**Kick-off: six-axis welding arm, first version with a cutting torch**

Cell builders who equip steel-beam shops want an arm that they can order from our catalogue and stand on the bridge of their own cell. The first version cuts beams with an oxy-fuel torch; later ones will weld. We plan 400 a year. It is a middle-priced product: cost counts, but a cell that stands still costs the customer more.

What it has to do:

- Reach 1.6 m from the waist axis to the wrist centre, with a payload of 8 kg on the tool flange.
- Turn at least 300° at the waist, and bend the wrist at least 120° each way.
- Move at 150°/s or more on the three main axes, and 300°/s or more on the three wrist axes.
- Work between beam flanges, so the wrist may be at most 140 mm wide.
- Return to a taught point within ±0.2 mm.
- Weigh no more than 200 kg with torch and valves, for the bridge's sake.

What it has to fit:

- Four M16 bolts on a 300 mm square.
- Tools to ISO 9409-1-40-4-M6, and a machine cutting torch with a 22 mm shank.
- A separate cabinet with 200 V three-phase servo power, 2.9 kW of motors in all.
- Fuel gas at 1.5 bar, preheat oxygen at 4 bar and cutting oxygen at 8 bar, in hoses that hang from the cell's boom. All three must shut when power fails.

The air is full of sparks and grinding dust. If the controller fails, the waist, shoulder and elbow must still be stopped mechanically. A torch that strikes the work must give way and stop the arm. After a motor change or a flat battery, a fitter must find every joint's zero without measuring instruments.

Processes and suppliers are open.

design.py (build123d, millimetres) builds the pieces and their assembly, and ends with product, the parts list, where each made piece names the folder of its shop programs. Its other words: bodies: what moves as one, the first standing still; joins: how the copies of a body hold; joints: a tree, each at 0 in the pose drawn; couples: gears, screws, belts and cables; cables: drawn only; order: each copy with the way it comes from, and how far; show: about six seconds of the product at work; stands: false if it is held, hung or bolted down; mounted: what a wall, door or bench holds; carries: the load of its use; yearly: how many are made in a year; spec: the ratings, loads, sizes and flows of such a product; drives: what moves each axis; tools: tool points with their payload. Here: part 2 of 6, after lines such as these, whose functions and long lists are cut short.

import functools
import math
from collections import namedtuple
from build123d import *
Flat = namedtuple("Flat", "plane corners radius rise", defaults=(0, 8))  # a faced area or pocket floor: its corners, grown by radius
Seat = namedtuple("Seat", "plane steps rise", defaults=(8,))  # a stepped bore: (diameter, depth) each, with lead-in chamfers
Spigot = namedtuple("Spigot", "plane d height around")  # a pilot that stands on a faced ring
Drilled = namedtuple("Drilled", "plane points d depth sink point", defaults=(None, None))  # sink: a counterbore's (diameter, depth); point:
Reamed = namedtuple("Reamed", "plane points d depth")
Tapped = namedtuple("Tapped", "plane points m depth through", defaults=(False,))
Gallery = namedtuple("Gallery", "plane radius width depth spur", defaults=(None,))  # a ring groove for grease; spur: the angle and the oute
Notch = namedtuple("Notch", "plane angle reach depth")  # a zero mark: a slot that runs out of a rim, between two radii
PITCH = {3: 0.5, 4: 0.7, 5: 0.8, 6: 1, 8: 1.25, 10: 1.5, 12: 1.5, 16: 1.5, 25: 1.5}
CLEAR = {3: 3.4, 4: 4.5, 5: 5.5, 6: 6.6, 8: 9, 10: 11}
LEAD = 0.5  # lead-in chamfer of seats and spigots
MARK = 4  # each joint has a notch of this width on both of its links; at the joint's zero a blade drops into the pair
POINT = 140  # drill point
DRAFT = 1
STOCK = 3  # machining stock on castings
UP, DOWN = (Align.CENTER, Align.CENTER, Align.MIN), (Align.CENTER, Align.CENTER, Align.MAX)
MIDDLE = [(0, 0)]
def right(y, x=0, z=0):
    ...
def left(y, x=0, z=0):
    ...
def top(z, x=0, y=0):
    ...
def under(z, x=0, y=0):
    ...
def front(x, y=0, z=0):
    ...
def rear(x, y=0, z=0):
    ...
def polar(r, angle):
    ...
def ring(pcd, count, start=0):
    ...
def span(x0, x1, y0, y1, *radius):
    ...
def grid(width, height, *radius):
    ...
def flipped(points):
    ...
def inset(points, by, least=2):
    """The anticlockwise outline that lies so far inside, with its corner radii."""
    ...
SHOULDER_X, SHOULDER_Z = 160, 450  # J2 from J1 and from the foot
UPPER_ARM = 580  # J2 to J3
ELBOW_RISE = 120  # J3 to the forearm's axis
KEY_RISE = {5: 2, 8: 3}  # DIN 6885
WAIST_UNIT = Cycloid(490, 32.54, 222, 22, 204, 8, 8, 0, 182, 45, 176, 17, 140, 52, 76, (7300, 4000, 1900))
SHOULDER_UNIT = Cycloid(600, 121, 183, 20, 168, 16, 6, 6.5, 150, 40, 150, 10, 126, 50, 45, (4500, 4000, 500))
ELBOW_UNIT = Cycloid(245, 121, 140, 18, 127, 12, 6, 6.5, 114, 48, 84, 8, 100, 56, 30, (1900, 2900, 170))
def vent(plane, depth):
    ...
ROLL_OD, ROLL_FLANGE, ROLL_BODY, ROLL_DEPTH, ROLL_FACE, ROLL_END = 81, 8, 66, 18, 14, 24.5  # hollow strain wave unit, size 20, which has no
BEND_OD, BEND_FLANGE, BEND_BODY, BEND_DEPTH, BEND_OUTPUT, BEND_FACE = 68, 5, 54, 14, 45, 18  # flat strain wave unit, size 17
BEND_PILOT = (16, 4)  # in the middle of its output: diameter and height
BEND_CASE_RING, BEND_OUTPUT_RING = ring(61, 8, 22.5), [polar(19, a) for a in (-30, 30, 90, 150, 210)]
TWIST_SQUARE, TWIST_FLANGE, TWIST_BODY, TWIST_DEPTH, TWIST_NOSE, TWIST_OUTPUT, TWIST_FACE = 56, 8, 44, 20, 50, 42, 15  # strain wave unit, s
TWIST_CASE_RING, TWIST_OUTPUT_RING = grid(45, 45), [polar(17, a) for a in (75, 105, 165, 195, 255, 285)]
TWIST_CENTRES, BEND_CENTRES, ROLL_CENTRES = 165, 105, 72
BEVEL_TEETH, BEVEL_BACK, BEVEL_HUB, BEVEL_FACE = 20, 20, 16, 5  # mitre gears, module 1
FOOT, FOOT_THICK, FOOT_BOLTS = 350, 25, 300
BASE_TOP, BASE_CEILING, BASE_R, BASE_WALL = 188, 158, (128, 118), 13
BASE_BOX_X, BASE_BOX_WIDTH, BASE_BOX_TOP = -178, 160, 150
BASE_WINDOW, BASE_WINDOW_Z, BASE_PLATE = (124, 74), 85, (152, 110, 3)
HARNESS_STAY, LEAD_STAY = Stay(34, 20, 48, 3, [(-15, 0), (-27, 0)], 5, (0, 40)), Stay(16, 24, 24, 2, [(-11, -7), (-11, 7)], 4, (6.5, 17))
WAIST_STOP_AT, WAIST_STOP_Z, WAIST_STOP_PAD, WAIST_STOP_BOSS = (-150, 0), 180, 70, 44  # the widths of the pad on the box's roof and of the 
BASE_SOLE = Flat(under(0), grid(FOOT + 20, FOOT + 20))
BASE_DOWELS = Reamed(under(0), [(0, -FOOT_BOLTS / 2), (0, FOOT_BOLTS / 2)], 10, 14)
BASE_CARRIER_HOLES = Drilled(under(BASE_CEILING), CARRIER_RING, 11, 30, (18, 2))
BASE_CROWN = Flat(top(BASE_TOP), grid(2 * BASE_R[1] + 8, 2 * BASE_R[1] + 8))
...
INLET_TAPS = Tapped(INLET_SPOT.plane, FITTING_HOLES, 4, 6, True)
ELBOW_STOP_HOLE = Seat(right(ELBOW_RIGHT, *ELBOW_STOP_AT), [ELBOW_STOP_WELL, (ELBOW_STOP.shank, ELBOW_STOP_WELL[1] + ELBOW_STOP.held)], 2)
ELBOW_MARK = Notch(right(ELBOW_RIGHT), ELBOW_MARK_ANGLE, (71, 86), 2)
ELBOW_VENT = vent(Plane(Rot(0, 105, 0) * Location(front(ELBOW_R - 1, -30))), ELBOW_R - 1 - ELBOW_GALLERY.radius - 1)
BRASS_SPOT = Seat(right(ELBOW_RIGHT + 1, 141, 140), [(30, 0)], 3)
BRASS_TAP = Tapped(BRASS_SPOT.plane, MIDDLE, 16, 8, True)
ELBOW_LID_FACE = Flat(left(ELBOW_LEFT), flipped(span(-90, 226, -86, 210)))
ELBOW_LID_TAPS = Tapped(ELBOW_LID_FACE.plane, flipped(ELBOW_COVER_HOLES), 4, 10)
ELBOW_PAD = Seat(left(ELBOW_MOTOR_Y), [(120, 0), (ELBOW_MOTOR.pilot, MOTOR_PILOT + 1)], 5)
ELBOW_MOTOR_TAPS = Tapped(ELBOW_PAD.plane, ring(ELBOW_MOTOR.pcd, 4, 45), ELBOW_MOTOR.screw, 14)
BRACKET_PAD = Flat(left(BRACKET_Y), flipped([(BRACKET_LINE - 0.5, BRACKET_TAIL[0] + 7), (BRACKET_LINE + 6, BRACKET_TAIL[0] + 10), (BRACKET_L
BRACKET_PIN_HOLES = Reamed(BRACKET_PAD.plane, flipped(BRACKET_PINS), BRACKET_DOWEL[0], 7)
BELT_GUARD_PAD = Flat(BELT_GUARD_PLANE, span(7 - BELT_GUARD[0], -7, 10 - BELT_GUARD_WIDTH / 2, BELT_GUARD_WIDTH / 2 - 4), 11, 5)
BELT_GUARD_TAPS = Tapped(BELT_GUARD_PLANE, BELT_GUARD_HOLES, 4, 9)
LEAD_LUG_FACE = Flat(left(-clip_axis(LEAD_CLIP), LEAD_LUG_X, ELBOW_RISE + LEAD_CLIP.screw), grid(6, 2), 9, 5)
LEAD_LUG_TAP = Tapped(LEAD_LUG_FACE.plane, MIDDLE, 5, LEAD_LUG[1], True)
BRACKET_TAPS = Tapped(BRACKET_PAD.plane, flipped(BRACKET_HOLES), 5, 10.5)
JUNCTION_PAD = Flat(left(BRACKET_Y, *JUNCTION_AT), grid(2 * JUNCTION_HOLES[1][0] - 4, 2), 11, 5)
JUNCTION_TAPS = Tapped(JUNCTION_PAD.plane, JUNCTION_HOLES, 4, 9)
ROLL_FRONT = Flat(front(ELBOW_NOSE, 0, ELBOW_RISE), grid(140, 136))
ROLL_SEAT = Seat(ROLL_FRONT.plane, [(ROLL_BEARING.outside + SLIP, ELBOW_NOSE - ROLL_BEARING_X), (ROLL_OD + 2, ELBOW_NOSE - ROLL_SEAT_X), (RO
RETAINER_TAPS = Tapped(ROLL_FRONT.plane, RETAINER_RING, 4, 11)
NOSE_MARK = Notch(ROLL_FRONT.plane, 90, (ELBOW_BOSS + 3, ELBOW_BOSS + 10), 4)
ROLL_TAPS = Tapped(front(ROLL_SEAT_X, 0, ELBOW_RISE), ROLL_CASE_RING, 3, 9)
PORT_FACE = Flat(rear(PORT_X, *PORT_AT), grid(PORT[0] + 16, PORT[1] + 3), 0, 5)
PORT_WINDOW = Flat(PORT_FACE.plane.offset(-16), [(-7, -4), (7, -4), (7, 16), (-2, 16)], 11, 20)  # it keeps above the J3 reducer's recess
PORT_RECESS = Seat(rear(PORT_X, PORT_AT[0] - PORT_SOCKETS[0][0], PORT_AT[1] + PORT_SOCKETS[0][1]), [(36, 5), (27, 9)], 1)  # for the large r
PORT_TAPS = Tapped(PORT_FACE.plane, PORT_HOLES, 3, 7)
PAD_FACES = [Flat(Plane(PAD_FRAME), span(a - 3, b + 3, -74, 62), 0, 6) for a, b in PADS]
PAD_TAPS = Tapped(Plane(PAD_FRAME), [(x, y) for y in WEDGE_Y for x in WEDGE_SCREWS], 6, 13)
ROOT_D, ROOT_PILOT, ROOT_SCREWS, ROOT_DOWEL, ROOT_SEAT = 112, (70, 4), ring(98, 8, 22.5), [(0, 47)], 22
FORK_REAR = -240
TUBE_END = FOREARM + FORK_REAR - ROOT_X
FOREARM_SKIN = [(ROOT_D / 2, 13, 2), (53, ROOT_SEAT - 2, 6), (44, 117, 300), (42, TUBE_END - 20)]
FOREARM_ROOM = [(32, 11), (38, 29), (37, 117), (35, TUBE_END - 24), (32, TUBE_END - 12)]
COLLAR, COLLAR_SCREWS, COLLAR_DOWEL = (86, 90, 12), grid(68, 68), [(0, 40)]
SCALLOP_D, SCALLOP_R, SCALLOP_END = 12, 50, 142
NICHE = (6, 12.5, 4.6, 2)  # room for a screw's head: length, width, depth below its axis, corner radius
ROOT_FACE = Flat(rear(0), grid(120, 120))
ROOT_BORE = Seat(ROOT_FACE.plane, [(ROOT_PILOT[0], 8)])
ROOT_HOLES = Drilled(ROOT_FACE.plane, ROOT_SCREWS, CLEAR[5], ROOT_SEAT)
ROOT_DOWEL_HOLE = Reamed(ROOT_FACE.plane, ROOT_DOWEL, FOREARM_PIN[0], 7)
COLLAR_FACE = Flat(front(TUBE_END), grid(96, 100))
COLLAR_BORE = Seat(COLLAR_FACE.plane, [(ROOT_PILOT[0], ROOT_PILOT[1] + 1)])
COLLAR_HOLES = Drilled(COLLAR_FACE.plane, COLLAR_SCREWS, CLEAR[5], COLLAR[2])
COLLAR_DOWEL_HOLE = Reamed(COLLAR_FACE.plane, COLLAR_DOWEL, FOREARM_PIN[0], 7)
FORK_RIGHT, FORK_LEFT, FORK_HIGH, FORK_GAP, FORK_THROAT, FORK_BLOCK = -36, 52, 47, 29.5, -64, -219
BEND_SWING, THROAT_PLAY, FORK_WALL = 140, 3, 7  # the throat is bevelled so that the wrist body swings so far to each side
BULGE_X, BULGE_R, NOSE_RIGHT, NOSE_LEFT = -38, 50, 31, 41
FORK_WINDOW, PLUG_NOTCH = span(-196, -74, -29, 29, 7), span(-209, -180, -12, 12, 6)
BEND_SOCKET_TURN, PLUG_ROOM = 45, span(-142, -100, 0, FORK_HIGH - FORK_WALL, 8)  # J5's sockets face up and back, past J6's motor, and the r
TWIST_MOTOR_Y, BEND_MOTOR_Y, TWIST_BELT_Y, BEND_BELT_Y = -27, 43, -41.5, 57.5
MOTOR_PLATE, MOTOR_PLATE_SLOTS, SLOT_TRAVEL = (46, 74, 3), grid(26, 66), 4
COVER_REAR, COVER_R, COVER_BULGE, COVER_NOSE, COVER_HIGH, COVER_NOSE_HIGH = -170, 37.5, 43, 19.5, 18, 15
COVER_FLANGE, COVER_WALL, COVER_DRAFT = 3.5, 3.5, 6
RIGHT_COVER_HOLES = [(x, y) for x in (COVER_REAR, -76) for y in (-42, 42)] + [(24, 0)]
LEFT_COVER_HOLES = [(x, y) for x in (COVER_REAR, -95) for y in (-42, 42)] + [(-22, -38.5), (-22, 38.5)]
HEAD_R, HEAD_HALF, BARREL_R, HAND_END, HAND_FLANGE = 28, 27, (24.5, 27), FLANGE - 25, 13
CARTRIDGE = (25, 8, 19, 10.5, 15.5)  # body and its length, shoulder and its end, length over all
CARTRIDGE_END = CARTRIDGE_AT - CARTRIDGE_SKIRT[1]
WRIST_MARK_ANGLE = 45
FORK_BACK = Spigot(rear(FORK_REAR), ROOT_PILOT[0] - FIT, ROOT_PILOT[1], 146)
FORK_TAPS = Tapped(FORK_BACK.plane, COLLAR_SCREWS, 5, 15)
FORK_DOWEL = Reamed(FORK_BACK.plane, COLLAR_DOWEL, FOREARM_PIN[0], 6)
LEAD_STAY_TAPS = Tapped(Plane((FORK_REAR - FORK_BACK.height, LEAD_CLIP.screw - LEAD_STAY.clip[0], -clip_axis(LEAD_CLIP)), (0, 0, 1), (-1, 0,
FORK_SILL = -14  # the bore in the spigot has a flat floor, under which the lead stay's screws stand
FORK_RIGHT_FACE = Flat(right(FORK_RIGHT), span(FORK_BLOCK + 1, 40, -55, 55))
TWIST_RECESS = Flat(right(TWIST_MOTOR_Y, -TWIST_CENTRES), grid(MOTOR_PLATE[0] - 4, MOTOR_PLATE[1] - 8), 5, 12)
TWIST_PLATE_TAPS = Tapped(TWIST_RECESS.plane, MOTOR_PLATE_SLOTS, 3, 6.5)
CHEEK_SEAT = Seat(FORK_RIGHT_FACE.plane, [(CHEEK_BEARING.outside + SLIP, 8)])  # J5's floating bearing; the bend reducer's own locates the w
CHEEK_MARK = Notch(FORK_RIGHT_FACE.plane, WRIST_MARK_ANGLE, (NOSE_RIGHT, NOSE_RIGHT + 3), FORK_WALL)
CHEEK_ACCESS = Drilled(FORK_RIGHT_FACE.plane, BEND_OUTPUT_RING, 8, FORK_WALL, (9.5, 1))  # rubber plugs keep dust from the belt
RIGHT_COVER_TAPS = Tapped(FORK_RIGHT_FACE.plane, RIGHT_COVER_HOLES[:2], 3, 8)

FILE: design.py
CHEEK_TAPS = Tapped(FORK_RIGHT_FACE.plane, RIGHT_COVER_HOLES[2:], 3, FORK_WALL, True)
FORK_LEFT_FACE = Flat(left(FORK_LEFT), span(FORK_REAR - 10, 48, -54, 54))
BEND_RECESS = Flat(left(BEND_MOTOR_Y, -BEND_CENTRES), *TWIST_RECESS[1:])
BEND_PLATE_TAPS = Tapped(BEND_RECESS.plane, MOTOR_PLATE_SLOTS, 3, 6.5)
BEND_SEAT = Seat(FORK_LEFT_FACE.plane, [(BEND_OD + 1, FORK_LEFT - BEND_MOTOR_Y), (BEND_BODY, 24)])
BEND_TAPS = Tapped(left(BEND_MOTOR_Y), BEND_CASE_RING, 3, 8)
LEFT_COVER_TAPS = Tapped(FORK_LEFT_FACE.plane, LEFT_COVER_HOLES, 3, 8)
HAND_FACE = Flat(under(-HAND_END), grid(64, 64))
HAND_SEAT = Seat(HAND_FACE.plane, [(TWIST_BODY, TWIST_DEPTH + 1), (CARTRIDGE[0], HAND_END - CARTRIDGE_END)])
HAND_WAY = Drilled(HAND_FACE.plane, MIDDLE, 22.5, HAND_END - 2)
HAND_TAPS = Tapped(HAND_FACE.plane, TWIST_CASE_RING, 4, 9.2)
HAND_RIGHT = Seat(right(-HEAD_HALF), [(2 * HEAD_R + 4, 0), (CARTRIDGE[0], HEAD_HALF - CARTRIDGE_END)])
HAND_SIDE_WAY = Drilled(HAND_RIGHT.plane, MIDDLE, 22, HEAD_HALF - 2)
HAND_HOLES = Drilled(HAND_RIGHT.plane, BEND_OUTPUT_RING, CLEAR[4], 2 * HEAD_HALF, (7.5, 4.5))
HAND_LEFT = Seat(left(HEAD_HALF), [(2 * HEAD_R + 4, 0), (BEND_OUTPUT + 1, HEAD_HALF - BEND_MOTOR_Y + BEND_FACE), (BEND_PILOT[0], HEAD_HALF + 3)])  # the pilot's hole is bored through from the right, with the cartridge's seat
HAND_SET_TAPS = Tapped(front(HEAD_R), [(-BEVEL_BACK, 0), (0, -BEVEL_BACK)], 3, HEAD_R - CARTRIDGE[0] / 2 + 0.5, True)
TRUNNION_TAP = HAND_SET_TAPS._replace(plane=Plane(Rot(0, -120, 0) * Location(front(HEAD_R))), points=HAND_SET_TAPS.points[:1])  # the cross cartridge is a trunnion too, and has a second set screw
HAND_VENTS = [vent(Plane(Rot(0, -angle, 0) * Location(front(HEAD_R - 0.5, -7))), 20) for angle in (60, 120)]  # the mitre gears' grease goes in at one and out at the other
HEAD_MARK = Notch(HAND_RIGHT.plane, WRIST_MARK_ANGLE, (HEAD_R - 0.5, HEAD_R + 3), 4)
HAND_MARK = Notch(HAND_FACE.plane, -90, (TWIST_SQUARE / 2 - 0.5, TWIST_SQUARE / 2 + 3), 4)

# ---------------------------------------------------------------- tool flange (ISO 9409-1-40-4-M6) and torch set, from the flange's face
FLANGE_D, FLANGE_THICK, FLANGE_RECESS, FLANGE_RING, FLANGE_DOWEL = 50, 12, (25, 4), ring(40, 4, 45), [(20, 0)]
TOOL_PIN = (6, 12)  # the flange's recess centres the adapter, and this diamond pin clocks it
FLANGE_TAPS = Tapped(top(FLANGE_THICK), FLANGE_RING, 6, FLANGE_THICK, True)
FLANGE_DOWEL_HOLE = Reamed(top(FLANGE_THICK), FLANGE_DOWEL, TOOL_PIN[0], 6)
FLANGE_HOLES = Drilled(top(FLANGE_THICK), TWIST_OUTPUT_RING, CLEAR[3], FLANGE_THICK, (6, 4))
FLANGE_MARK = Notch(top(FLANGE_THICK), -90, (FLANGE_D / 2, FLANGE_D / 2 + 3), FLANGE_THICK + 0.5)
TORCH_DOWEL = (5, 14)  # a diamond pin clocks the mount on its adapter; a round and a diamond one set the bar on the mount, and another such pair the clamp on the bar
ADAPTER_D, ADAPTER_LENGTH, ADAPTER_GROOVE = 56, 38, (54, 5.6)  # the mount's set screws stand in the groove: its floor and width
ADAPTER_HOLES = Drilled(top(ADAPTER_LENGTH), FLANGE_RING, CLEAR[6], ADAPTER_LENGTH, (11, ADAPTER_LENGTH - 11))
ADAPTER_DOWEL = Reamed(under(0), FLANGE_DOWEL, TOOL_PIN[0], 7)
ADAPTER_KEY = Reamed(top(ADAPTER_LENGTH), FLANGE_DOWEL, TORCH_DOWEL[0], 9)
MOUNT_D, MOUNT_TOP, MOUNT_END, MOUNT_FLAT, MOUNT_SET, MOUNT_SET_Z = 70, 26, 84, 30, (30, 150, 270), 33  # collision mount
BAR_WIDTH, BAR_THICK, BAR_TOP, BAR_KNEE, BAR_RUN, BAR_ANGLE = 56, 8, 46, 70, 178, 45  # the bar ends short of the mount's fixed flange, so that the mount can give way to every side
BAR_HOLES, BAR_PINS = [(-10, -55), (10, -67)], [(10, -55), (-10, -67)]
CLAMP, CLAMP_SLIT, CLAMP_EDGE, CLAMP_SCREWS = (36, 22, 56), 2, 12, (-15, 15)  # width, depth before the torch, length
CLAMP_PINS = [(-10, -20), (10, 20)]
TORCH_D, TORCH_TIP, TORCH_TAIL = 22, 282, 122
TORCH_AT = Pos(0, 0, -BAR_KNEE) * Rot(0, BAR_ANGLE, 0) * Pos(BAR_RUN, 0, 0)
CLAMP_BORE = Seat(under(-CLAMP[2] / 2), [(TORCH_D, CLAMP[2] + 1)], 1)
CLAMP_TAPS = Tapped(left(MOUNT_FLAT), [(0, t) for t in CLAMP_SCREWS], 6, 14)
CLAMP_PIN_HOLES = Reamed(CLAMP_TAPS.plane, flipped(CLAMP_PINS), TORCH_DOWEL[0], TORCH_DOWEL[1] - BAR_THICK + 1)
CLAMP_HOLES = Drilled(front(CLAMP[0] / 2), [(-15, t) for t in CLAMP_SCREWS], CLEAR[4], CLAMP[0] / 2, (7.5, 5))
CLAMP_THREADS = Tapped(front(-CLAMP_SLIT / 2), CLAMP_HOLES.points, 4, (CLAMP[0] - CLAMP_SLIT) / 2, True)


# ---------------------------------------------------------------- fittings
RUN = 0.05  # radial play of what turns inside a bought unit
EYE = (45, 25, 25, 8, 17)  # DIN 580 M10: ring outside and inside, collar, its height, thread's length
CONDUIT, FITTING = 34, (38, 12, 7)  # corrugated conduit; its fitting's barrel and height, and the length of the insert under the flange
Trunk = namedtuple("Trunk", "size clip fitting")  # a cable that runs on to the elbow: its place in J1's clips, and its angle in the fittings' inserts
TRUNKS = {"Elbow": Trunk(8, (8.8, -2.3), 120), "Roll": Trunk(6, (1.3, -1.4), 180), "Bend": Trunk(6, (-1.1, 4), 60), "Twist": Trunk(6, (-4.2, 9.2), -60),
          "Encoders": Trunk(9, (-4.8, -7.1), 0), "User": Trunk(8, (3.6, -8.4), -120)}
TRUNK_RING = 9
SOCKET_FLANGE, SOCKET_FRONT, SOCKET_BACK, PANEL_NUT = 3, 16, 11, 4  # round connectors
VALVE_BODY, COIL, COIL_Z = (36, 26, 40), (52, 26, 36), 58
VALVE_PIPE = [(VALVE_IN, 12), (-72, 18), (-58, 22), (-44, 16), (-34, 24), (-18, 16), (18, 24), (40, 18), (58, 22), (92, 16), (VALVE_OUT, 0)]  # fittings in line: where each starts, and its diameter
MOUNT_FLANGE, MOUNT_RING, MOUNT_PIVOT = 14, (74, 81), (52, 6)
TORCH_THREAD, TORCH_NUT, TORCH_COLLAR = (16, 12), (-80, -54, 28), (28, 5)  # the head's round union nut: from, to, diameter; the collar stops the torch on its clamp
TORCH_BODY = [(TORCH_NUT[1] - TORCH_THREAD[1], TORCH_THREAD[0]), (TORCH_NUT[1], TORCH_D), (CLAMP[2] / 2, TORCH_COLLAR[0]), (CLAMP[2] / 2 + TORCH_COLLAR[1], 0)]
TORCH_HEAD = [(-TORCH_TIP + 46, 13), (-118, 20), (-104, 14), (TORCH_NUT[0] + 2, 0)]
NOZZLE, PIPE_D, PIPE_ROOTS, TORCH_PIPES = (9, 46), 6, ring(14, 3, 90), ring(36, 3, 90)  # the pipes splay, so that hoses and a spanner have room
NOZZLE_PITCH, NOZZLE_HELD = 1, 8  # the nozzle screws onto its seat in the head, by so much of a fine thread
ARRESTOR, HOSE_NUT = (16, 24), (17, 14)  # on each pipe: diameter and length; EN 560 nut: across flats and length


# ================================================================ ways to draw
def outline(points, plane=Plane.XY):
    """A sketch through points; a third number rounds that corner."""
    with BuildSketch(plane) as shape:
        Polygon(*[p[:2] for p in points], align=None)
        for x, y, *radius in points:
            if radius:
                fillet(shape.vertices().sort_by_distance((x, y, 0))[0], radius[0])
    return shape.sketch


def grown(corners, radius, plane=Plane.XY):
    """A sketch of all that lies within radius of a convex outline."""
    return outline(inset([(x, y, 0) for x, y in corners], -radius) if radius else corners, plane)


def oval(a, ra, b, rb, plane=Plane.XY):
    """Two circles and their outer tangents."""
    way = math.degrees(math.atan2(b[1] - a[1], b[0] - a[0]))
    open_by = math.degrees(math.acos((ra - rb) / math.dist(a, b)))
    at = lambda c, r, angle: Vector(*c) + Vector(*polar(r, way + angle))
    with BuildSketch(plane) as shape:
        with BuildLine():
            ThreePointArc(at(a, ra, open_by), at(a, ra, 180), at(a, ra, -open_by))
            Line(at(a, ra, -open_by), at(b, rb, -open_by))
            ThreePointArc(at(b, rb, -open_by), at(b, rb, 0), at(b, rb, open_by))
            Line(at(b, rb, open_by), at(a, ra, open_by))
        make_face()
    return shape.sketch


def turned(profile, plane=Plane.XY):
    """A solid of revolution about the plane's normal, from (radius, height) points."""
    with BuildPart() as body:
        revolve(outline(profile, Plane(plane.origin, plane.x_dir, -plane.y_dir)), Axis(plane.origin, plane.z_dir))
    return body.part


def prism(sketch, height, taper=0):
    with BuildPart() as body:
        extrude(sketch, height, taper=taper)
    return body.part


def drawn(points, near, far=0, edge=0):
    """An outline in x and z, drawn with draft from the parting y = 0 to -near and +far; edge rounds the ends."""
    with BuildPart() as body:
        extrude(outline(points, right(0)), near, taper=DRAFT)
        if far:
            extrude(outline(flipped(points), left(0)), far, taper=DRAFT)
        if edge:
            ends = body.faces().filter_by(Axis.Y).sort_by(Axis.Y)
            fillet(ends[0].edges() + (ends[-1].edges() if far else []), edge)
    return body.part


def pilot_depth(holes):
    """How deep the drill's full diameter goes under a blind thread or a reamed hole."""
    return holes.depth + (2 * PITCH[holes.m] if isinstance(holes, Tapped) else 1)


def point_of(d, angle=None):
    return d / 2 / math.tan(math.radians((angle or POINT) / 2))


def fitted_steps(seat):
    """Each step of a seat as (diameter, mouth, floor), depths from its plane."""
    return [(d, above, depth) for (d, depth), above in zip(seat.steps, [0] + [s[1] for s in seat.steps])]


def cutter(feature):
    """What a machined feature takes away, about its plane."""
    match feature:
        case Flat(_, corners, radius, rise):
            return prism(grown(corners, radius), rise)
        case Seat(_, steps, rise):
            profile = [(0, rise)]
            for d, mouth, floor in fitted_steps(feature):
                profile += [(d / 2 + LEAD, -mouth), (d / 2, -mouth - LEAD), (d / 2, -floor)] if floor else [(d / 2, 0)]
            return turned([profile[0], (profile[1][0], rise), *profile[1:], (0, -steps[-1][1])])
        case Spigot(_, d, height, around):
            return turned([(0, height), (d / 2 - LEAD, height), (d / 2, height - LEAD), (d / 2, 0), (around / 2, 0), (around / 2, height + 8), (0, height + 8)])
        case Drilled(_, _, d, depth, sink, angle):
            mouth = [(sink[0] / 2, 1), (sink[0] / 2, -sink[1]), (d / 2, -sink[1])] if sink else [(d / 2, 1)]
            return turned([(0, 1), *mouth, (d / 2, -depth - 0.5), (0, -depth - 0.5 - point_of(d, angle))])
        case Reamed(_, _, d, depth):
            return turned([(0, 1), (d / 2, 1), (d / 2, -depth), (d / 2 - 0.1, -depth), (d / 2 - 0.1, -pilot_depth(feature)), (0, -pilot_depth(feature) - point_of(d - 0.2))])
        case Tapped(_, _, m, depth, through):
            core = m - PITCH[m]
            end = [(0, -depth)] if through else [(core / 2, -depth), (core / 2, -pilot_depth(feature)), (0, -pilot_depth(feature) - point_of(core))]
            return turned([(0, 1), (m / 2, 1), (m / 2, -depth), *end])
        case Gallery(_, radius, width, depth, spur):
            groove = turned(span(radius - width / 2, radius + width / 2, -depth, 1))
            return groove + prism(oval(polar(radius, spur[0]), width / 2 - 1, polar(spur[1], spur[0]), width / 2 - 1, top(-depth)), depth + 1) if spur else groove
        case Notch(_, angle, (inner, outer), depth):
            return prism(oval(polar(inner, angle), MARK / 2, polar(outer, angle), MARK / 2, top(-depth)), depth + 1)


def machine(*features):
    """Cuts faces, seats and holes into the part that is being built."""
    for feature in features:
        tool = cutter(feature)
        with Locations(feature.plane):
            with Locations(*getattr(feature, "points", MIDDLE)):
                add(tool, mode=Mode.SUBTRACT)


def holes(points, d, z=0, depth=400):
    """Plain holes along z, centred on that height, in the part that is being built."""
    with Locations(*[(x, y, z) for x, y in points]):
        Cylinder(d / 2, depth, mode=Mode.SUBTRACT)


def plate(points, thick, *patterns):
    """A flat plate with patterns of (points, diameter)."""
    with BuildPart() as sheet:
        extrude(outline(points), thick)
        for at, d in patterns:
            holes(at, d)
    return sheet.part


def gear_outline(teeth, module, plane=Plane.XY):
    """Involute teeth of 20 degrees, one of them on +x."""
    pitch_r = teeth * module / 2
    base, root, tip = pitch_r * math.cos(math.radians(20)), pitch_r - 1.25 * module, pitch_r + module
    involute = lambda r: math.degrees(math.tan(t := math.acos(min(base / r, 1))) - t)
    half = lambda r: 90 / teeth - math.degrees(BACKLASH / 4 / pitch_r) + involute(pitch_r) - involute(r)
    radii = (max(base, root), pitch_r, tip)
    with BuildSketch() as tooth:
        with BuildLine():
            for side in (-1, 1):
                ThreePointArc(*[polar(r, side * half(r)) for r in radii])
            Line(polar(tip, -half(tip)), polar(tip, half(tip)))
            Polyline(*[polar(r, side * half(root)) for r, side in ((radii[0], -1), (root - 1, -1), (root - 1, 1), (radii[0], 1))])
        make_face()
    with BuildSketch(plane) as wheel:
        Circle(root)
        with PolarLocations(0, teeth):
            add(tooth.sketch)
    return wheel.sketch


def keyway_top(shaft, key):
    return shaft / 2 + KEY_RISE[key] + 0.3


def keyway(shaft, key, z0, z1):
    """A DIN 6885 keyway toward +x, in the hub that is being built."""
    with Locations((0, 0, z0)):
        Box(keyway_top(shaft, key), key, z1 - z0, align=(Align.MIN, Align.CENTER, Align.MIN), mode=Mode.SUBTRACT)


# ================================================================ castings: skin with its stock, the room that the core leaves, then the machining
@functools.cache
def base_skin():
    with BuildPart() as skin:
        extrude(outline(grid(FOOT, FOOT, 25), top(-STOCK)), STOCK + FOOT_THICK, taper=2)
        add(turned([(0, 0), (BASE_R[0], 0), (BASE_R[1], BASE_TOP + STOCK, 6), (0, BASE_TOP + STOCK)]))
        fillet(skin.edges(Select.NEW), 8)
        extrude(outline(span(BASE_BOX_X - 5, -60, -BASE_BOX_WIDTH / 2, BASE_BOX_WIDTH / 2, 8), top(-STOCK)), STOCK + BASE_BOX_TOP, taper=DRAFT)
        fillet(skin.edges(Select.NEW).filter_by(lambda e: e.center().X > 5 - FOOT / 2 and e.center().Z > 1), 4)
        extrude(outline(span(BASE_BOX_X - 2, -100, -WAIST_STOP_PAD / 2, WAIST_STOP_PAD / 2, 12), top(BASE_BOX_TOP - 2)), WAIST_STOP_Z - BASE_BOX_TOP + 4, taper=DRAFT)
        with BuildPart(mode=Mode.PRIVATE) as rib:  # toward each anchor bolt
            loft([outline(span(100, 188, -8, 8), top(FOOT_THICK - 1)), outline(span(100, 121, -5, 5), top(130))])
        with PolarLocations(0, 4, 45):
            add(rib.part)
    return skin.part


@functools.cache
def base_room():
    with BuildPart() as room:
        add(turned([(0, -30), (BASE_R[0] - BASE_WALL - 2, -30), (BASE_R[0] - BASE_WALL, -STOCK), (BASE_R[1] - BASE_WALL + 1, BASE_CEILING, 10), (30, BASE_CEILING), (29, BASE_TOP + 25), (0, BASE_TOP + 25)]))
        extrude(outline(grid(BASE_BOX_WIDTH - 28, 110, 10), rear(0, 0, BASE_WINDOW_Z - 3)), -BASE_BOX_X - 14)
        extrude(outline(span(BASE_BOX_X, WAIST_STOP_AT[0] + WAIST_STOP_BOSS / 2, -WAIST_STOP_BOSS / 2, WAIST_STOP_BOSS / 2, 12), top(BASE_WINDOW_Z + BASE_WINDOW[1] / 2)), 30, mode=Mode.SUBTRACT)
        extrude(outline(grid(*BASE_WINDOW, 10), rear(0, 0, BASE_WINDOW_Z)), -BASE_BOX_X + 12)
    return room.part


def make_base():
    with BuildPart() as base:
        add(base_skin())
        add(base_room(), mode=Mode.SUBTRACT)
        machine(BASE_SOLE, BASE_DOWELS, BASE_CARRIER_HOLES)
        machine(BASE_CROWN, BASE_SEAT, BASE_DOWEL, BASE_STOP_SPOT, BASE_STOP_HOLE, BASE_FEED, BASE_MARK, BASE_BOLT_HOLES)
        machine(BASE_BACK, BASE_PLATE_TAPS, BASE_STAY_TAPS, EARTH_TAPS, *WAIST_INLET)
    return base.part


def duct_prism(wall, length):
    return drawn(inset(DUCT_SIDE, wall - DUCT_DRAFT, 4), length)


def framed(frame, points):
    """An outline in a frame's x and z, as x and z of the piece."""
    return [((frame * Pos(x, 0, z)).position.X, (frame * Pos(x, 0, z)).position.Z, *r) for x, z, *r in points]


def duct_with_blend():
    with BuildPart() as duct:
        add(duct_prism(0, 180))
        extrude(outline(span(-30, 190, 200, 360), right(TURRET_RIGHT)), -5)
        fillet(duct.faces().filter_by(Axis.Y).sort_by(Axis.Y)[1].inner_wires()[0].edges(), DUCT_BLEND)
        split(bisect_by=DUCT_PLANE.offset(STOCK), keep=Keep.BOTTOM)
        with BuildPart(mode=Mode.PRIVATE) as off_the_wall:
            extrude(outline(span(-40, 200, 190, 370), right(0)), 100)
            add(drawn(inset(TURRET_SIDE, 1), 100), mode=Mode.SUBTRACT)
            add(duct_prism(0, 180), mode=Mode.SUBTRACT)
        add(off_the_wall.part, mode=Mode.SUBTRACT)
    return duct.part

@functools.cache
def turret_skin():
    on_shoulder = right(0, SHOULDER_X, SHOULDER_Z)
    with BuildPart() as skin:
        add(drawn(TURRET_SIDE, -TURRET_RIGHT, TURRET_LEFT))
        with BuildSketch(right(TURRET_RIGHT)):  # raised side panel; ahead of it the wall stands back for the upper arm
            with BuildLine():
                ThreePointArc(*PANEL_ARC)
                Polyline(PANEL_ARC[2], (PANEL_ARC[2][0], TURRET_TOP + 3), (-168, TURRET_TOP + 3), (-168, PANEL_ARC[0][1]), PANEL_ARC[0])
            make_face()
        extrude(amount=TURRET_RIGHT - TURRET_PANEL, taper=10)
        plan = [(TURRET_REAR, 0), (TURRET_REAR + 1, TURRET_PANEL, TURRET_CORNER), (200, TURRET_PANEL), (200, TURRET_LEFT), (TURRET_REAR + 2.2, TURRET_LEFT, TURRET_CORNER)]
        extrude(outline(plan, top(200)), 400, mode=Mode.INTERSECT)
        add(turned([(0, -DRUM_END - STOCK), (DRUM_R - 2.3, -DRUM_END - STOCK), (DRUM_R, 0), (DRUM_R - 1, -TURRET_RIGHT), (0, -TURRET_RIGHT)], on_shoulder))
        fillet(skin.edges(Select.NEW), 6)
        add(drawn(span(HATCH_X - 4.5, -150, HATCH_Z[0] - 2, HATCH_Z[1] + 2), -HATCH_Y[0], HATCH_Y[1]))
        with BuildPart(mode=Mode.PRIVATE) as skirt:
            add(drawn(span(-150, 150, SKIRT_Z[0] - STOCK - 1, SKIRT_Z[1]), 150, 150))
            Cylinder(SKIRT_R, 700, mode=Mode.INTERSECT)
            fillet(skirt.edges().filter_by(lambda e: e.geom_type != GeomType.LINE and e.center().Z > SKIRT_Z[1] - 5), 5)
        add(skirt.part)
        with BuildPart(mode=Mode.PRIVATE) as ledge:
            add(drawn(span(*LEDGE_X, *LEDGE_Z, 6), 150))
            Cylinder(LEDGE_R, 700, mode=Mode.INTERSECT)
        add(ledge.part)
        fillet(skin.edges(Select.NEW), 4)
        with BuildPart(mode=Mode.PRIVATE) as arch:
            extrude(outline(ARCH, right(-100)), -45, taper=2 * DRAFT)
            Cylinder(ARCH_FLOOR, 700, mode=Mode.SUBTRACT)
        add(arch.part, mode=Mode.SUBTRACT)
        add(drawn(DOG, DOG_HALF, DOG_HALF))
        add(drawn(DOG_SHELF, DOG_SHELF_HALF, DOG_SHELF_HALF))
        add(turned([(0, SKIRT_BORE), (WAIST_VENT_BOSS / 2 + 0.3, SKIRT_BORE), (WAIST_VENT_BOSS / 2, TURRET_LEFT + 2, 1), (0, TURRET_LEFT + 2)], left(0, 0, WAIST_VENT_Z)))
        with Locations(VENT_BOSS_FRAME):
            add(turned([(0, DRUM_R - 4), (VENT_BOSS[0] / 2, DRUM_R - 4), (VENT_BOSS[0] / 2, DRUM_R + VENT_BOSS[1], 2), (0, DRUM_R + VENT_BOSS[1])], front(0)))
        for at in EYES:
            add(turned([(0, EYE_BOSS_Z - 1), (EYE_BOSS / 2, EYE_BOSS_Z, 1.5), (EYE_BOSS / 2, TURRET_TOP + 1.5), (0, TURRET_TOP + 2.5)], top(0, *at)))
        add(drawn(span(BLANK_AT[0] - BLANK[0] / 2 + 1, BLANK_AT[0] + BLANK[0] / 2, TURRET_BOTTOM - 4.5, TURRET_FLOOR), 0.1, BLANK_AT[1] + BLANK[1] / 2))
        add(duct_with_blend())
        add(drawn(framed(BEAK_FRAME, BEAK), -BEAK_Y))
    return skin.part


@functools.cache
def turret_mouths():
    """The openings of the turret, each drawn on to the core's print."""
    with BuildPart() as mouths:
        add(drawn(span(LID_X[0] + LID_RIM, LID_X[1] - LID_RIM, 420, TURRET_TOP + 35, 10), -LID_Y[0] - LID_RIM - 1, LID_Y[1] - LID_RIM, 8))
        add(drawn(span(HATCH_X - 30, -140, HATCH_Z[0] + HATCH_RIM - 1, HATCH_Z[1] - HATCH_RIM + 1, 10), -HATCH_Y[0] - HATCH_RIM, HATCH_Y[1] - HATCH_RIM, 8))
        add(turned([(0, SKIRT_Z[0] - 32), (SKIRT_BORE, SKIRT_Z[0] - 28), (SKIRT_BORE, WAIST_SEAT_Z - STOCK), (WAIST_UNIT.spigot / 2 - STOCK, WAIST_SEAT_Z - STOCK), (WAIST_UNIT.spigot / 2 - STOCK, 250),
                    (GEAR_ROOM[0] / 2, 250), (GEAR_ROOM[0] / 2, GEAR_ROOM[1], 4), (32, GEAR_ROOM[1]), (32, GEAR_ROOM[1] + 19), (27, GEAR_ROOM[1] + 23), (27, WAIST_BOSS_Z + 9), (0, WAIST_BOSS_Z + 9)]))
        add(turned([(0, -DRUM_END - 32), (DRUM_BORE - 3, -DRUM_END - 32), (DRUM_BORE - 2.5, -DRUM_END - STOCK), (DRUM_BORE, -100), (DRUM_BORE, -SHOULDER_MOTOR_Y - STOCK), (24, -SHOULDER_MOTOR_Y - STOCK), (24, -SHOULDER_SEAT_Y - 7.5),
                    (SHOULDER_UNIT.spigot / 2 - STOCK, -SHOULDER_SEAT_Y - 7.5), (SHOULDER_UNIT.spigot / 2 - STOCK - 1, 75), (0, 75)], right(0, SHOULDER_X, SHOULDER_Z)))
        with BuildPart(mode=Mode.PRIVATE) as duct:
            add(split(duct_prism(DUCT_WALL, 190), right(-30), Keep.TOP, mode=Mode.PRIVATE))
            Cylinder(SKIRT_R, TURRET_FLOOR, align=UP, mode=Mode.SUBTRACT)
        add(duct.part)
    return mouths.part


@functools.cache
def turret_room():
    near = TURRET_RIGHT + TURRET_WALL - 1
    with BuildPart() as room:
        side = [(TURRET_REAR + TURRET_WALL, TURRET_FLOOR), (141, TURRET_FLOOR), (172, 400), (150, 460), (92, 488), (38, TURRET_TOP - 10), (TURRET_REAR + TURRET_WALL, TURRET_TOP - 10)]
        extrude(outline(side, right(near)), near - TURRET_LEFT + TURRET_WALL)
        fillet(room.edges().filter_by(Axis.Z), 14)
        with Locations(right(SHOULDER_MOTOR_Y + STOCK, SHOULDER_X, SHOULDER_Z)):  # bulkhead between J2's motor and reducer
            Cylinder(DRUM_R - 2, 60, align=UP, mode=Mode.SUBTRACT)
        with Locations(*[(*at, EYE_BOSS_Z) for at in EYES]):
            Cylinder(EYE_BOSS / 2, 40, align=UP, mode=Mode.SUBTRACT)
        extrude(grown(WAIST_PAD.corners, 6.5, WAIST_PAD.plane.offset(STOCK)), -20, mode=Mode.SUBTRACT)
        stay = (TURRET_STAY.origin.X, TURRET_STAY.origin.Y + HARNESS_STAY.foot - 12)
        extrude(oval((0, 0), WAIST_BOSS, stay, 18, top(WAIST_BOSS_Z)), -20, mode=Mode.SUBTRACT)
        extrude(outline(span(-WAIST_VENT_BOSS / 2, WAIST_VENT_BOSS / 2, 0, TURRET_LEFT), top(WAIST_VENT_Z + WAIST_VENT_BOSS / 2)), -20, mode=Mode.SUBTRACT)
        with Locations(WAIST_PAD.plane.offset(2 * STOCK)):
            Cylinder(PINION_WAY / 2 - STOCK, 50, align=DOWN)
        add(turret_mouths())
    return room.part


def make_turret():
    with BuildPart() as turret:
        add(turret_skin())
        add(turret_room(), mode=Mode.SUBTRACT)
        machine(SKIRT_RIM, SKIRT_MARK, WAIST_FACE, WAIST_TAPS, WAIST_SEAL_SEAT, BLANK_PAD, BLANK_TAPS, BLANK_HOLE, GLAND_SPOT, GLAND_TAP)
        machine(TURRET_CROWN, LID_TAPS, EYE_TAPS, WAIST_PAD, WAIST_PILOT, WAIST_MOTOR_TAPS)
        machine(SHOULDER_FACE, SHOULDER_GALLERY, SHOULDER_TAPS, DRUM_MARK, RATING_TAPS)
        machine(SHOULDER_PAD, SHOULDER_MOTOR_TAPS, DRUM_FACE, DRUM_TAPS)
        machine(HATCH_FACE, HATCH_TAPS, GUARD_FACE, GUARD_TAPS, OUTLET_SPOT, OUTLET_WAY, OUTLET_TAPS)
        machine(*WAIST_VENT, *SHOULDER_VENT, *BUFFER_TAPS, DUCT_DRAIN, TURRET_STAY_TAPS)
    return turret.part


def arm_loft(wall):
    """The bowed beam, or with a wall the room in it: a trapezium that narrows toward the ridge."""
    sections = []
    for z, x0, x1, x2, x3 in ARM_ROWS:
        points = [(x0 + 1.5, ARM_INNER, 4), (x0, ARM_CREASE), (x1, ARM_OUTER, 10), (x2, ARM_OUTER, 10), (x3, ARM_CREASE), (x3 - 1.5, ARM_INNER, 4)]
        if wall:
            points = [(x, y + ARM_LIP, 20) if y < ARM_HUB else (x, y, *(r and [4])) for x, y, *r in inset(points, wall)]
        sections.append(outline(points, top(z)))
    with BuildPart() as beam:
        loft(sections)
    return beam.part


def ramp(points):
    a, b, c = map(Vector, points)
    normal = (b - a).cross(c - a)
    return Plane(a, z_dir=normal if normal.Y < 0 else -normal)


@functools.cache
def arm_skin():
    with BuildPart() as skin:
        add(arm_loft(0))
        split(bisect_by=ramp(LOWER_RAMP), keep=Keep.BOTTOM)
        split(bisect_by=ramp(UPPER_RAMP), keep=Keep.BOTTOM)
        loft([outline(ARM_NOTCH, right(ARM_HUB)), outline(inset(ARM_NOTCH, -14), right(ARM_OUTER - 4))], ruled=True, mode=Mode.SUBTRACT)
        for z, profile, unit in ((0, SHOULDER_HUB, SHOULDER_UNIT), (UPPER_ARM, ELBOW_HUB, ELBOW_UNIT)):
            add(turned(profile, right(0, 0, z)))
            add(turned([(0, 60), (unit.nose / 2, 60), (unit.nose / 2 - 2, -ARM_CREASE - 1), (0, -ARM_CREASE - 1)], right(0, 0, z)), mode=Mode.SUBTRACT)
        for x, z, r in ARM_DENTS:
            with Locations(right(ARM_DENT_Y, x, z)):
                Cone(r, r + 2, 70, align=UP, mode=Mode.SUBTRACT)
    return skin.part


@functools.cache
def arm_room():
    with BuildPart() as room:
        add(arm_loft(ARM_WALL))
        way = [(ARM_INNER, ARM_HOLLOW[0]), (ARM_INNER, ARM_HOLLOW[1]), (ARM_HUB, ARM_HOLLOW[1]), (ARM_HUB, 612), (ARM_OUTER, 596), (ARM_OUTER, -6), (ARM_HUB, -22), (ARM_HUB, ARM_HOLLOW[0])]
        extrude(outline(way, front(0)), 200, both=True, mode=Mode.INTERSECT)
        for z, r in ((0, 86), (UPPER_ARM, 66)):
            with Locations(right(ARM_HUB, 0, z)):
                Cylinder(r, 60, align=DOWN, mode=Mode.SUBTRACT)
        for x, z, r in ARM_DENTS:
            with Locations(right(ARM_INNER, x, z)):
                Cylinder(r + ARM_WALL - 1, 120, align=UP, mode=Mode.SUBTRACT)
        for points in (LOWER_RAMP, UPPER_RAMP):
            extrude(section(section_by=ramp(points).offset(-ARM_LIP), mode=Mode.PRIVATE), 2 * ARM_LIP, dir=(0, -1, 0))
    return room.part


def make_upper_arm():
    with BuildPart() as arm:
        add(arm_skin())
        add(arm_room(), mode=Mode.SUBTRACT)
        for hub in (LOWER_HUB, UPPER_HUB):
            machine(hub.seat, hub.dowel, *hub.rims, *hub.pockets, hub.small, hub.big, hub.plug_spot, hub.plug)
        machine(RIDGE_TAPS, *ARM_MARKS)
    return arm.part


@functools.cache
def elbow_skin():
    far = ELBOW_LEFT + STOCK
    with BuildPart() as skin:
        add(drawn(ELBOW_SIDE, -ELBOW_RIGHT, far))
        fillet(skin.faces().sort_by(Axis.Y)[0].edges().filter_by(lambda e: e.center().Z > ELBOW_TOP - 12 and e.center().X < ELBOW_NOSE or e.center().Z > 130 and e.center().X < 100), 3)
        add(drawn([(0, 0), (31, -73), (90, -47), (90, 0)], -ELBOW_SEAT_Y + STOCK, far))
        add(turned([(0, -far), (ELBOW_R - 1, -far), (ELBOW_R, 0), (ELBOW_R - 1.5, -ELBOW_SEAT_Y + STOCK, 4), (0, -ELBOW_SEAT_Y + STOCK)], right(0)))
        add(turned([(0, -ELBOW_SEAT_Y + STOCK), (ELBOW_UNIT.case / 2 - 1, -ELBOW_SEAT_Y + STOCK), (ELBOW_UNIT.case / 2, 70), (0, 70)], right(0)), mode=Mode.SUBTRACT)
        add(turned([(0, 180), (ELBOW_BOSS, 180), (ELBOW_BOSS, ELBOW_NOSE + 2), (0, ELBOW_NOSE + 4)], front(0, 0, ELBOW_RISE)))
        for a, b in PADS:
            add(drawn(framed(PAD_FRAME, span(a - 1, b + 1, -PAD_DROP, STOCK + 1)), -PAD_Y, far))
        add(drawn(span(PORT_X - 4, -60, PORT_AT[1] - PORT[1] / 2 - 1, PORT_AT[1] + PORT[1] / 2 + 1), PORT[0] / 2 - PORT_AT[0]))
        loft([outline(inset(ELBOW_POCKET, 0.6, 1), right(ELBOW_RIGHT + 9)), outline(ELBOW_POCKET, right(ELBOW_RIGHT - 1))], ruled=True, mode=Mode.SUBTRACT)
        with BuildPart(mode=Mode.PRIVATE) as facet:
            extrude(outline(ELBOW_FACET, front(0)), ELBOW_NOSE + 10)
        add(facet.part, mode=Mode.SUBTRACT)
    return skin.part


def elbow_plan(by, plane):
    """The housing's outline on its left side, so far inside."""
    with BuildSketch(plane) as shape:
        add(outline(inset(ELBOW_PLAN, by, 3)))
        Circle(ELBOW_R - 1 - by)
    return shape.sketch


@functools.cache
def elbow_room():
    with BuildPart() as room:
        extrude(elbow_plan(ELBOW_WALL, right(ELBOW_RIGHT + ELBOW_WALL)), ELBOW_RIGHT + ELBOW_WALL - ELBOW_LEFT + 14)
        extrude(elbow_plan(ELBOW_RIM, right(0)), -ELBOW_LEFT - STOCK)
        with Locations(right(ELBOW_MOTOR_Y + STOCK)):  # bulkhead between J3's motor and reducer
            Cylinder(ELBOW_R, 60, align=UP, mode=Mode.SUBTRACT)
        with Locations(front(ROLL_SEAT_X - 14, 0, ELBOW_RISE)):
            Cylinder(ROLL_OD / 2 + 7, 30, align=UP, mode=Mode.SUBTRACT)
        with Locations(right(ELBOW_RIGHT, *ELBOW_STOP_AT)):
            Cylinder(ELBOW_STOP_BOSS / 2, ELBOW_STOP_HOLE.steps[1][1] + 5, align=DOWN, mode=Mode.SUBTRACT)
            Box(ELBOW_STOP_BOSS / 2 + 15, ELBOW_STOP_BOSS - 2, BRACKET_Y - ELBOW_RIGHT - 1, align=(Align.MIN, Align.CENTER, Align.MAX), mode=Mode.SUBTRACT)  # ties the stop's boss to the bracket's pad
        for pad in (BRACKET_PAD, BELT_GUARD_PAD, JUNCTION_PAD):
            extrude(grown(pad.corners, pad.radius - 2, pad.plane.offset(STOCK)), -20, mode=Mode.SUBTRACT)
        extrude(outline(span(-LEAD_LUG[0] / 2, LEAD_LUG[0] / 2, -40, 6.5, 4), LEAD_LUG_FACE.plane.offset(STOCK)), -STOCK - LEAD_LUG[1], mode=Mode.SUBTRACT)
        extrude(outline(span(66, 106, 87, 135, 8), right(ELBOW_RIGHT + 14)), 20, mode=Mode.SUBTRACT)
        for y in WEDGE_Y:  # metal round the pads' threads
            with Locations(*[PAD_FRAME * Pos(x, y, 0) for x in WEDGE_SCREWS]):
                Cylinder(7, 21, align=DOWN, mode=Mode.SUBTRACT)
        with Locations(right(0)):
            Cone(17.5, 16, 66, align=UP)
        add(turned([(0, ROLL_SEAT_X - 20), (ROLL_BODY / 2 - STOCK, ROLL_SEAT_X - 20), (ROLL_BODY / 2 - STOCK, ROLL_SEAT_X + STOCK), (ROLL_OD / 2 - 2, ROLL_SEAT_X + STOCK), (ROLL_OD / 2 - 2, ELBOW_NOSE + 30), (0, ELBOW_NOSE + 32)], front(0, 0, ELBOW_RISE)))
    return room.part


def make_elbow_housing():
    with BuildPart() as housing:
        add(elbow_skin())
        add(elbow_room(), mode=Mode.SUBTRACT)
        machine(ELBOW_FACE, ELBOW_GALLERY, ELBOW_TAPS, INLET_SPOT, INLET_WAY, INLET_TAPS, BRASS_SPOT, BRASS_TAP, ELBOW_STOP_HOLE, ELBOW_MARK)
        machine(ELBOW_LID_FACE, ELBOW_LID_TAPS, ELBOW_PAD, ELBOW_MOTOR_TAPS, BRACKET_PAD, BRACKET_TAPS, BRACKET_PIN_HOLES, JUNCTION_PAD, JUNCTION_TAPS)
        machine(BELT_GUARD_PAD, BELT_GUARD_TAPS, LEAD_LUG_FACE, LEAD_LUG_TAP)
        machine(ROLL_FRONT, ROLL_SEAT, RETAINER_TAPS, NOSE_MARK, ROLL_TAPS, PORT_FACE, PORT_WINDOW, PORT_RECESS, PORT_TAPS, *PAD_FACES, PAD_TAPS, *ELBOW_VENT)
    return housing.part


@functools.cache
def forearm_skin():
    with BuildPart() as skin:
        add(turned([(0, -STOCK - 1), (ROOT_D / 2, -STOCK + 1), *FOREARM_SKIN, (FOREARM_SKIN[-1][0], TUBE_END - 4), (0, TUBE_END - 4)], front(0)))
        with BuildPart(mode=Mode.PRIVATE) as collar:
            add(drawn(span(TUBE_END - COLLAR[2] - 2, TUBE_END + STOCK, -COLLAR[1] / 2 - 0.5, COLLAR[1] / 2 + 0.5), COLLAR[0] / 2, COLLAR[0] / 2))
            extrude(outline(grid(COLLAR[0], COLLAR[1] + 2, 10), front(0)), TUBE_END + 10, mode=Mode.INTERSECT)
        add(collar.part)
        fillet(skin.edges(Select.NEW), 2)
    return skin.part


@functools.cache
def forearm_room():
    r = FOREARM_ROOM[0][0]
    return turned([(0, -42), (r, -40), *FOREARM_ROOM, (r, TUBE_END + 40), (0, TUBE_END + 42)], front(0))


def niches(quarter):
    """Rooms for the screws' heads on one side of the forearm, which is turned by so many quarters from the top."""
    length, width, depth, r = NICHE
    found = []
    for x, points in ((ROOT_SEAT, ROOT_SCREWS[1:3]), (TUBE_END - COLLAR[2] - length, COLLAR_SCREWS[2:] if quarter % 2 == 0 else [])):
        found += [Flat(Plane(Rot(90 * quarter, 0, 0) * Pos(x, y, z - depth)), span(r, length - r, r - width / 2, width / 2 - r), r, 20) for y, z in points]
    return found


SCALLOPS = ring(2 * SCALLOP_R, 8, 22.5)[1:3]

def make_forearm():
    with BuildPart() as tube:
        add(forearm_skin())
        add(forearm_room(), mode=Mode.SUBTRACT)
        with BuildPart(mode=Mode.PRIVATE) as scallop:  # the key's way to each root screw
            with BuildSketch(Plane.XZ):
                Polygon((0, 20), (SCALLOP_D / 2, 20), (SCALLOP_D / 2, 0), (0, 0), align=None)
                Circle(SCALLOP_D / 2)
                split(bisect_by=Plane.YZ)
            revolve(axis=Axis.Z)
            with BuildSketch(Plane.YZ):
                Rectangle(SCALLOP_D, 20, align=(Align.CENTER, Align.MIN))
                Circle(SCALLOP_D / 2)
            extrude(amount=SCALLOP_END - ROOT_SEAT)
        with Locations(*[Rot(90 * quarter, 0, 0) * Pos(ROOT_SEAT + SCALLOP_D / 2 + 0.5, y, z) for quarter in range(4) for y, z in SCALLOPS]):
            add(scallop.part, mode=Mode.SUBTRACT)
        machine(*[niche for quarter in range(4) for niche in niches(quarter)])
        machine(ROOT_FACE, ROOT_BORE, ROOT_HOLES, ROOT_DOWEL_HOLE, COLLAR_FACE, COLLAR_BORE, COLLAR_HOLES, COLLAR_DOWEL_HOLE)
    return tube.part


@functools.cache
def fork_skin():
    near, far = STOCK - FORK_RIGHT, FORK_LEFT + STOCK
    with BuildPart() as skin:
        add(drawn(span(FORK_REAR - 3.5, BULGE_X, -FORK_HIGH, FORK_HIGH), near, far))
        with BuildPart(mode=Mode.PRIVATE) as block:
            add(drawn(span(FORK_REAR - 3.5, FORK_BLOCK, -FORK_HIGH, FORK_HIGH), COLLAR[0] / 2))
            fillet(block.faces().sort_by(Axis.Y)[0].edges().filter_by(Axis.X), 3.5)
        add(block.part)
        extrude(oval((BULGE_X, 0), BULGE_R, (0, 0), NOSE_RIGHT, right(-FORK_GAP)), near - FORK_GAP, taper=2)
        extrude(oval((BULGE_X, 0), FORK_HIGH - 0.4, (0, 0), NOSE_LEFT, left(FORK_GAP)), far - FORK_GAP, taper=DRAFT)
        add(turned([(0, 0), (ROOT_PILOT[0] / 2 + STOCK, 0), (ROOT_PILOT[0] / 2 + STOCK, ROOT_PILOT[1] + 2), (0, ROOT_PILOT[1] + 4)], rear(FORK_REAR)))
    return skin.part


def throat(wall):
    """The gap between the cheeks as seen from the side, or with a wall the metal behind it too."""
    (cos, sin), off, x = polar(1, 180 - BEND_SWING), TWIST_SQUARE / 2 + THROAT_PLAY + wall, FORK_THROAT - 0.5 - wall
    upper = [(65, 72, 5), (-(72 * cos + off) / sin, 72, 5), (x, (-x * sin - off) / cos, 12)]
    return upper + flipped(upper)


@functools.cache
def fork_room():
    with BuildPart() as room:
        extrude(outline(span(FORK_BLOCK - 1, -72, FORK_WALL - FORK_HIGH, FORK_HIGH - FORK_WALL, 8), right(TWIST_MOTOR_Y + 11)), TWIST_MOTOR_Y - BEND_MOTOR_Y + 22)
        fillet(room.faces().filter_by(Axis.Y).edges(), 4)
        extrude(outline(PLUG_ROOM, right(FORK_RIGHT + FORK_WALL)), -20)
        add(drawn(FORK_WINDOW, 60, 76))
        add(drawn(PLUG_NOTCH, 10, 76))
        with BuildPart(mode=Mode.PRIVATE) as mouth:
            add(turned([(0, -46), (27, -46), (27, 34), (0, 36)], rear(FORK_REAR)))
            add(drawn(span(FORK_REAR - 50, FORK_REAR + 50, FORK_SILL, FORK_HIGH), 30, 30), mode=Mode.INTERSECT)
        add(mouth.part)
        extrude(outline(throat(FORK_WALL), right(FORK_GAP + 5)), 110, mode=Mode.SUBTRACT)
        add(drawn(throat(0), FORK_GAP, FORK_GAP))
    return room.part


def make_wrist_fork():
    with BuildPart() as fork:
        add(fork_skin())
        add(fork_room(), mode=Mode.SUBTRACT)
        machine(FORK_BACK, FORK_TAPS, FORK_DOWEL, LEAD_STAY_TAPS)
        machine(FORK_RIGHT_FACE, TWIST_RECESS, TWIST_PLATE_TAPS, CHEEK_SEAT, CHEEK_MARK, CHEEK_ACCESS, RIGHT_COVER_TAPS, CHEEK_TAPS)
        machine(FORK_LEFT_FACE, BEND_RECESS, BEND_PLATE_TAPS, BEND_SEAT, BEND_TAPS, LEFT_COVER_TAPS)
    return fork.part


@functools.cache
def hand_skin():
    half = HEAD_HALF + STOCK
    with BuildPart() as skin:
        add(turned([(0, -half), (HEAD_R - 0.6, -half), (HEAD_R, 0), (HEAD_R - 0.6, half), (0, half)], right(0)))
        add(turned([(0, 0), (BARREL_R[0], 0), (BARREL_R[1], HAND_END - 5), (0, HAND_END - 5)], under(0)))
        with BuildPart(mode=Mode.PRIVATE) as flange:
            add(drawn(span(-TWIST_SQUARE / 2 - 0.4, TWIST_SQUARE / 2 + 0.4, -HAND_END - STOCK, HAND_FLANGE - HAND_END + 0.5), TWIST_SQUARE / 2, TWIST_SQUARE / 2))
            fillet(flange.faces().filter_by(Axis.Y).edges().filter_by(Axis.Z), 4)
        add(flange.part)
        fillet(skin.edges(Select.NEW), 2)
    return skin.part


def make_wrist_body():
    with BuildPart() as body:
        add(hand_skin())
        machine(HAND_FACE, HAND_SEAT, HAND_WAY, HAND_TAPS, HAND_RIGHT, HAND_SIDE_WAY, HAND_HOLES, HAND_LEFT, HAND_SET_TAPS)
        machine(HAND_MARK, HEAD_MARK, TRUNNION_TAP, *HAND_VENTS[0], *HAND_VENTS[1])
    return body.part


Cover = namedtuple("Cover", "flange domes points m blend", defaults=(2,))  # domes: (outline as a function of how far inside, height, edge radius)


def right_cover_dome(by, plane):
    with BuildSketch(plane) as shape:
        add(oval((COVER_REAR, 0), COVER_R - by, (BULGE_X, 0), COVER_R - by))
        with Locations((BULGE_X, 0)):
            Circle(COVER_BULGE - by)
        fillet(shape.vertices().filter_by_position(Axis.X, BULGE_X - 30, BULGE_X - 10), 12 + by)
    return shape.sketch


def right_cover_flange(by, plane):
    with BuildSketch(plane) as shape:
        add(oval((COVER_REAR, 0), FORK_HIGH - 1 - by, (BULGE_X, 0), FORK_HIGH - 1 - by))
        add(oval((BULGE_X, 0), BULGE_R - 0.5 - by, (0, 0), NOSE_RIGHT - 2 - by))
    return shape.sketch


def disc(r, plane):
    with BuildSketch(plane) as shape:
        Circle(r)
    return shape.sketch


def elbow_cover_flange(by, plane):
    with BuildSketch(plane) as shape:
        add(mirror(elbow_plan(by + 0.5, Plane.XY), Plane.XZ, mode=Mode.PRIVATE))
    return shape.sketch


RIGHT_COVER = Cover(right_cover_flange, [(right_cover_dome, COVER_HIGH, 5), (lambda by, at: oval((-30, 0), COVER_NOSE - by, (0, 0), COVER_NOSE - by, at), COVER_NOSE_HIGH, 4)], RIGHT_COVER_HOLES, 3, 1.5)
LEFT_COVER = Cover(lambda by, at: outline([(-216, -46 + by, 45.9 - by), (-38, -46 + by, 60), (NOSE_LEFT - 0.5 - by, -39 + by, 38 - by), (NOSE_LEFT - 0.5 - by, 39 - by, 38 - by), (-38, 46 - by, 60), (-216, 46 - by, 45.9 - by)], at),
                   [(lambda by, at: oval((COVER_REAR, 0), COVER_R - by, (0, 0), 31 - by, at), COVER_HIGH - 1, 5)], LEFT_COVER_HOLES, 3)
ELBOW_COVER = Cover(elbow_cover_flange, [(lambda by, at: oval(ELBOW_COVER_DOME[0], ELBOW_COVER_DOME[1] - by, flipped([ELBOW_COVER_DOME[2]])[0], ELBOW_COVER_DOME[3] - by, at), ELBOW_COVER_DOME[4], 8)], ELBOW_LID_TAPS.points, 4)
SHOULDER_COVER = Cover(lambda by, at: disc(DRUM_COVER[0] - by, at), [(lambda by, at: disc(DRUM_COVER[1] - by, at), DRUM_COVER[2], 8)], DRUM_HOLES, 4)


def cover_dome(shape, height, edge, wall):
    slope = math.tan(math.radians(COVER_DRAFT))
    low = -STOCK if wall else 0
    with BuildPart() as dome:
        loft([shape(wall + z * slope, top(z)) for z in (low, height - wall)], ruled=True)
        fillet(dome.faces().sort_by(Axis.Z)[-1].edges(), max(edge - wall, 1.5))
    return dome.part


def cover_skin(cover):
    """A shallow cast cover that stands on its joint face, with 2 of stock under it."""
    with BuildPart() as skin:
        extrude(cover.flange(0, top(-2)), 2 + COVER_FLANGE, taper=2)
        for dome in cover.domes:
            add(cover_dome(*dome, 0))
        fillet(skin.faces().filter_by(Axis.Z).sort_by(Axis.Z)[1].inner_wires()[0].edges(), cover.blend)
    return skin.part


def cover_room(cover):
    with BuildPart() as room:
        for dome in cover.domes:
            add(cover_dome(*dome, COVER_WALL))
    return room.part
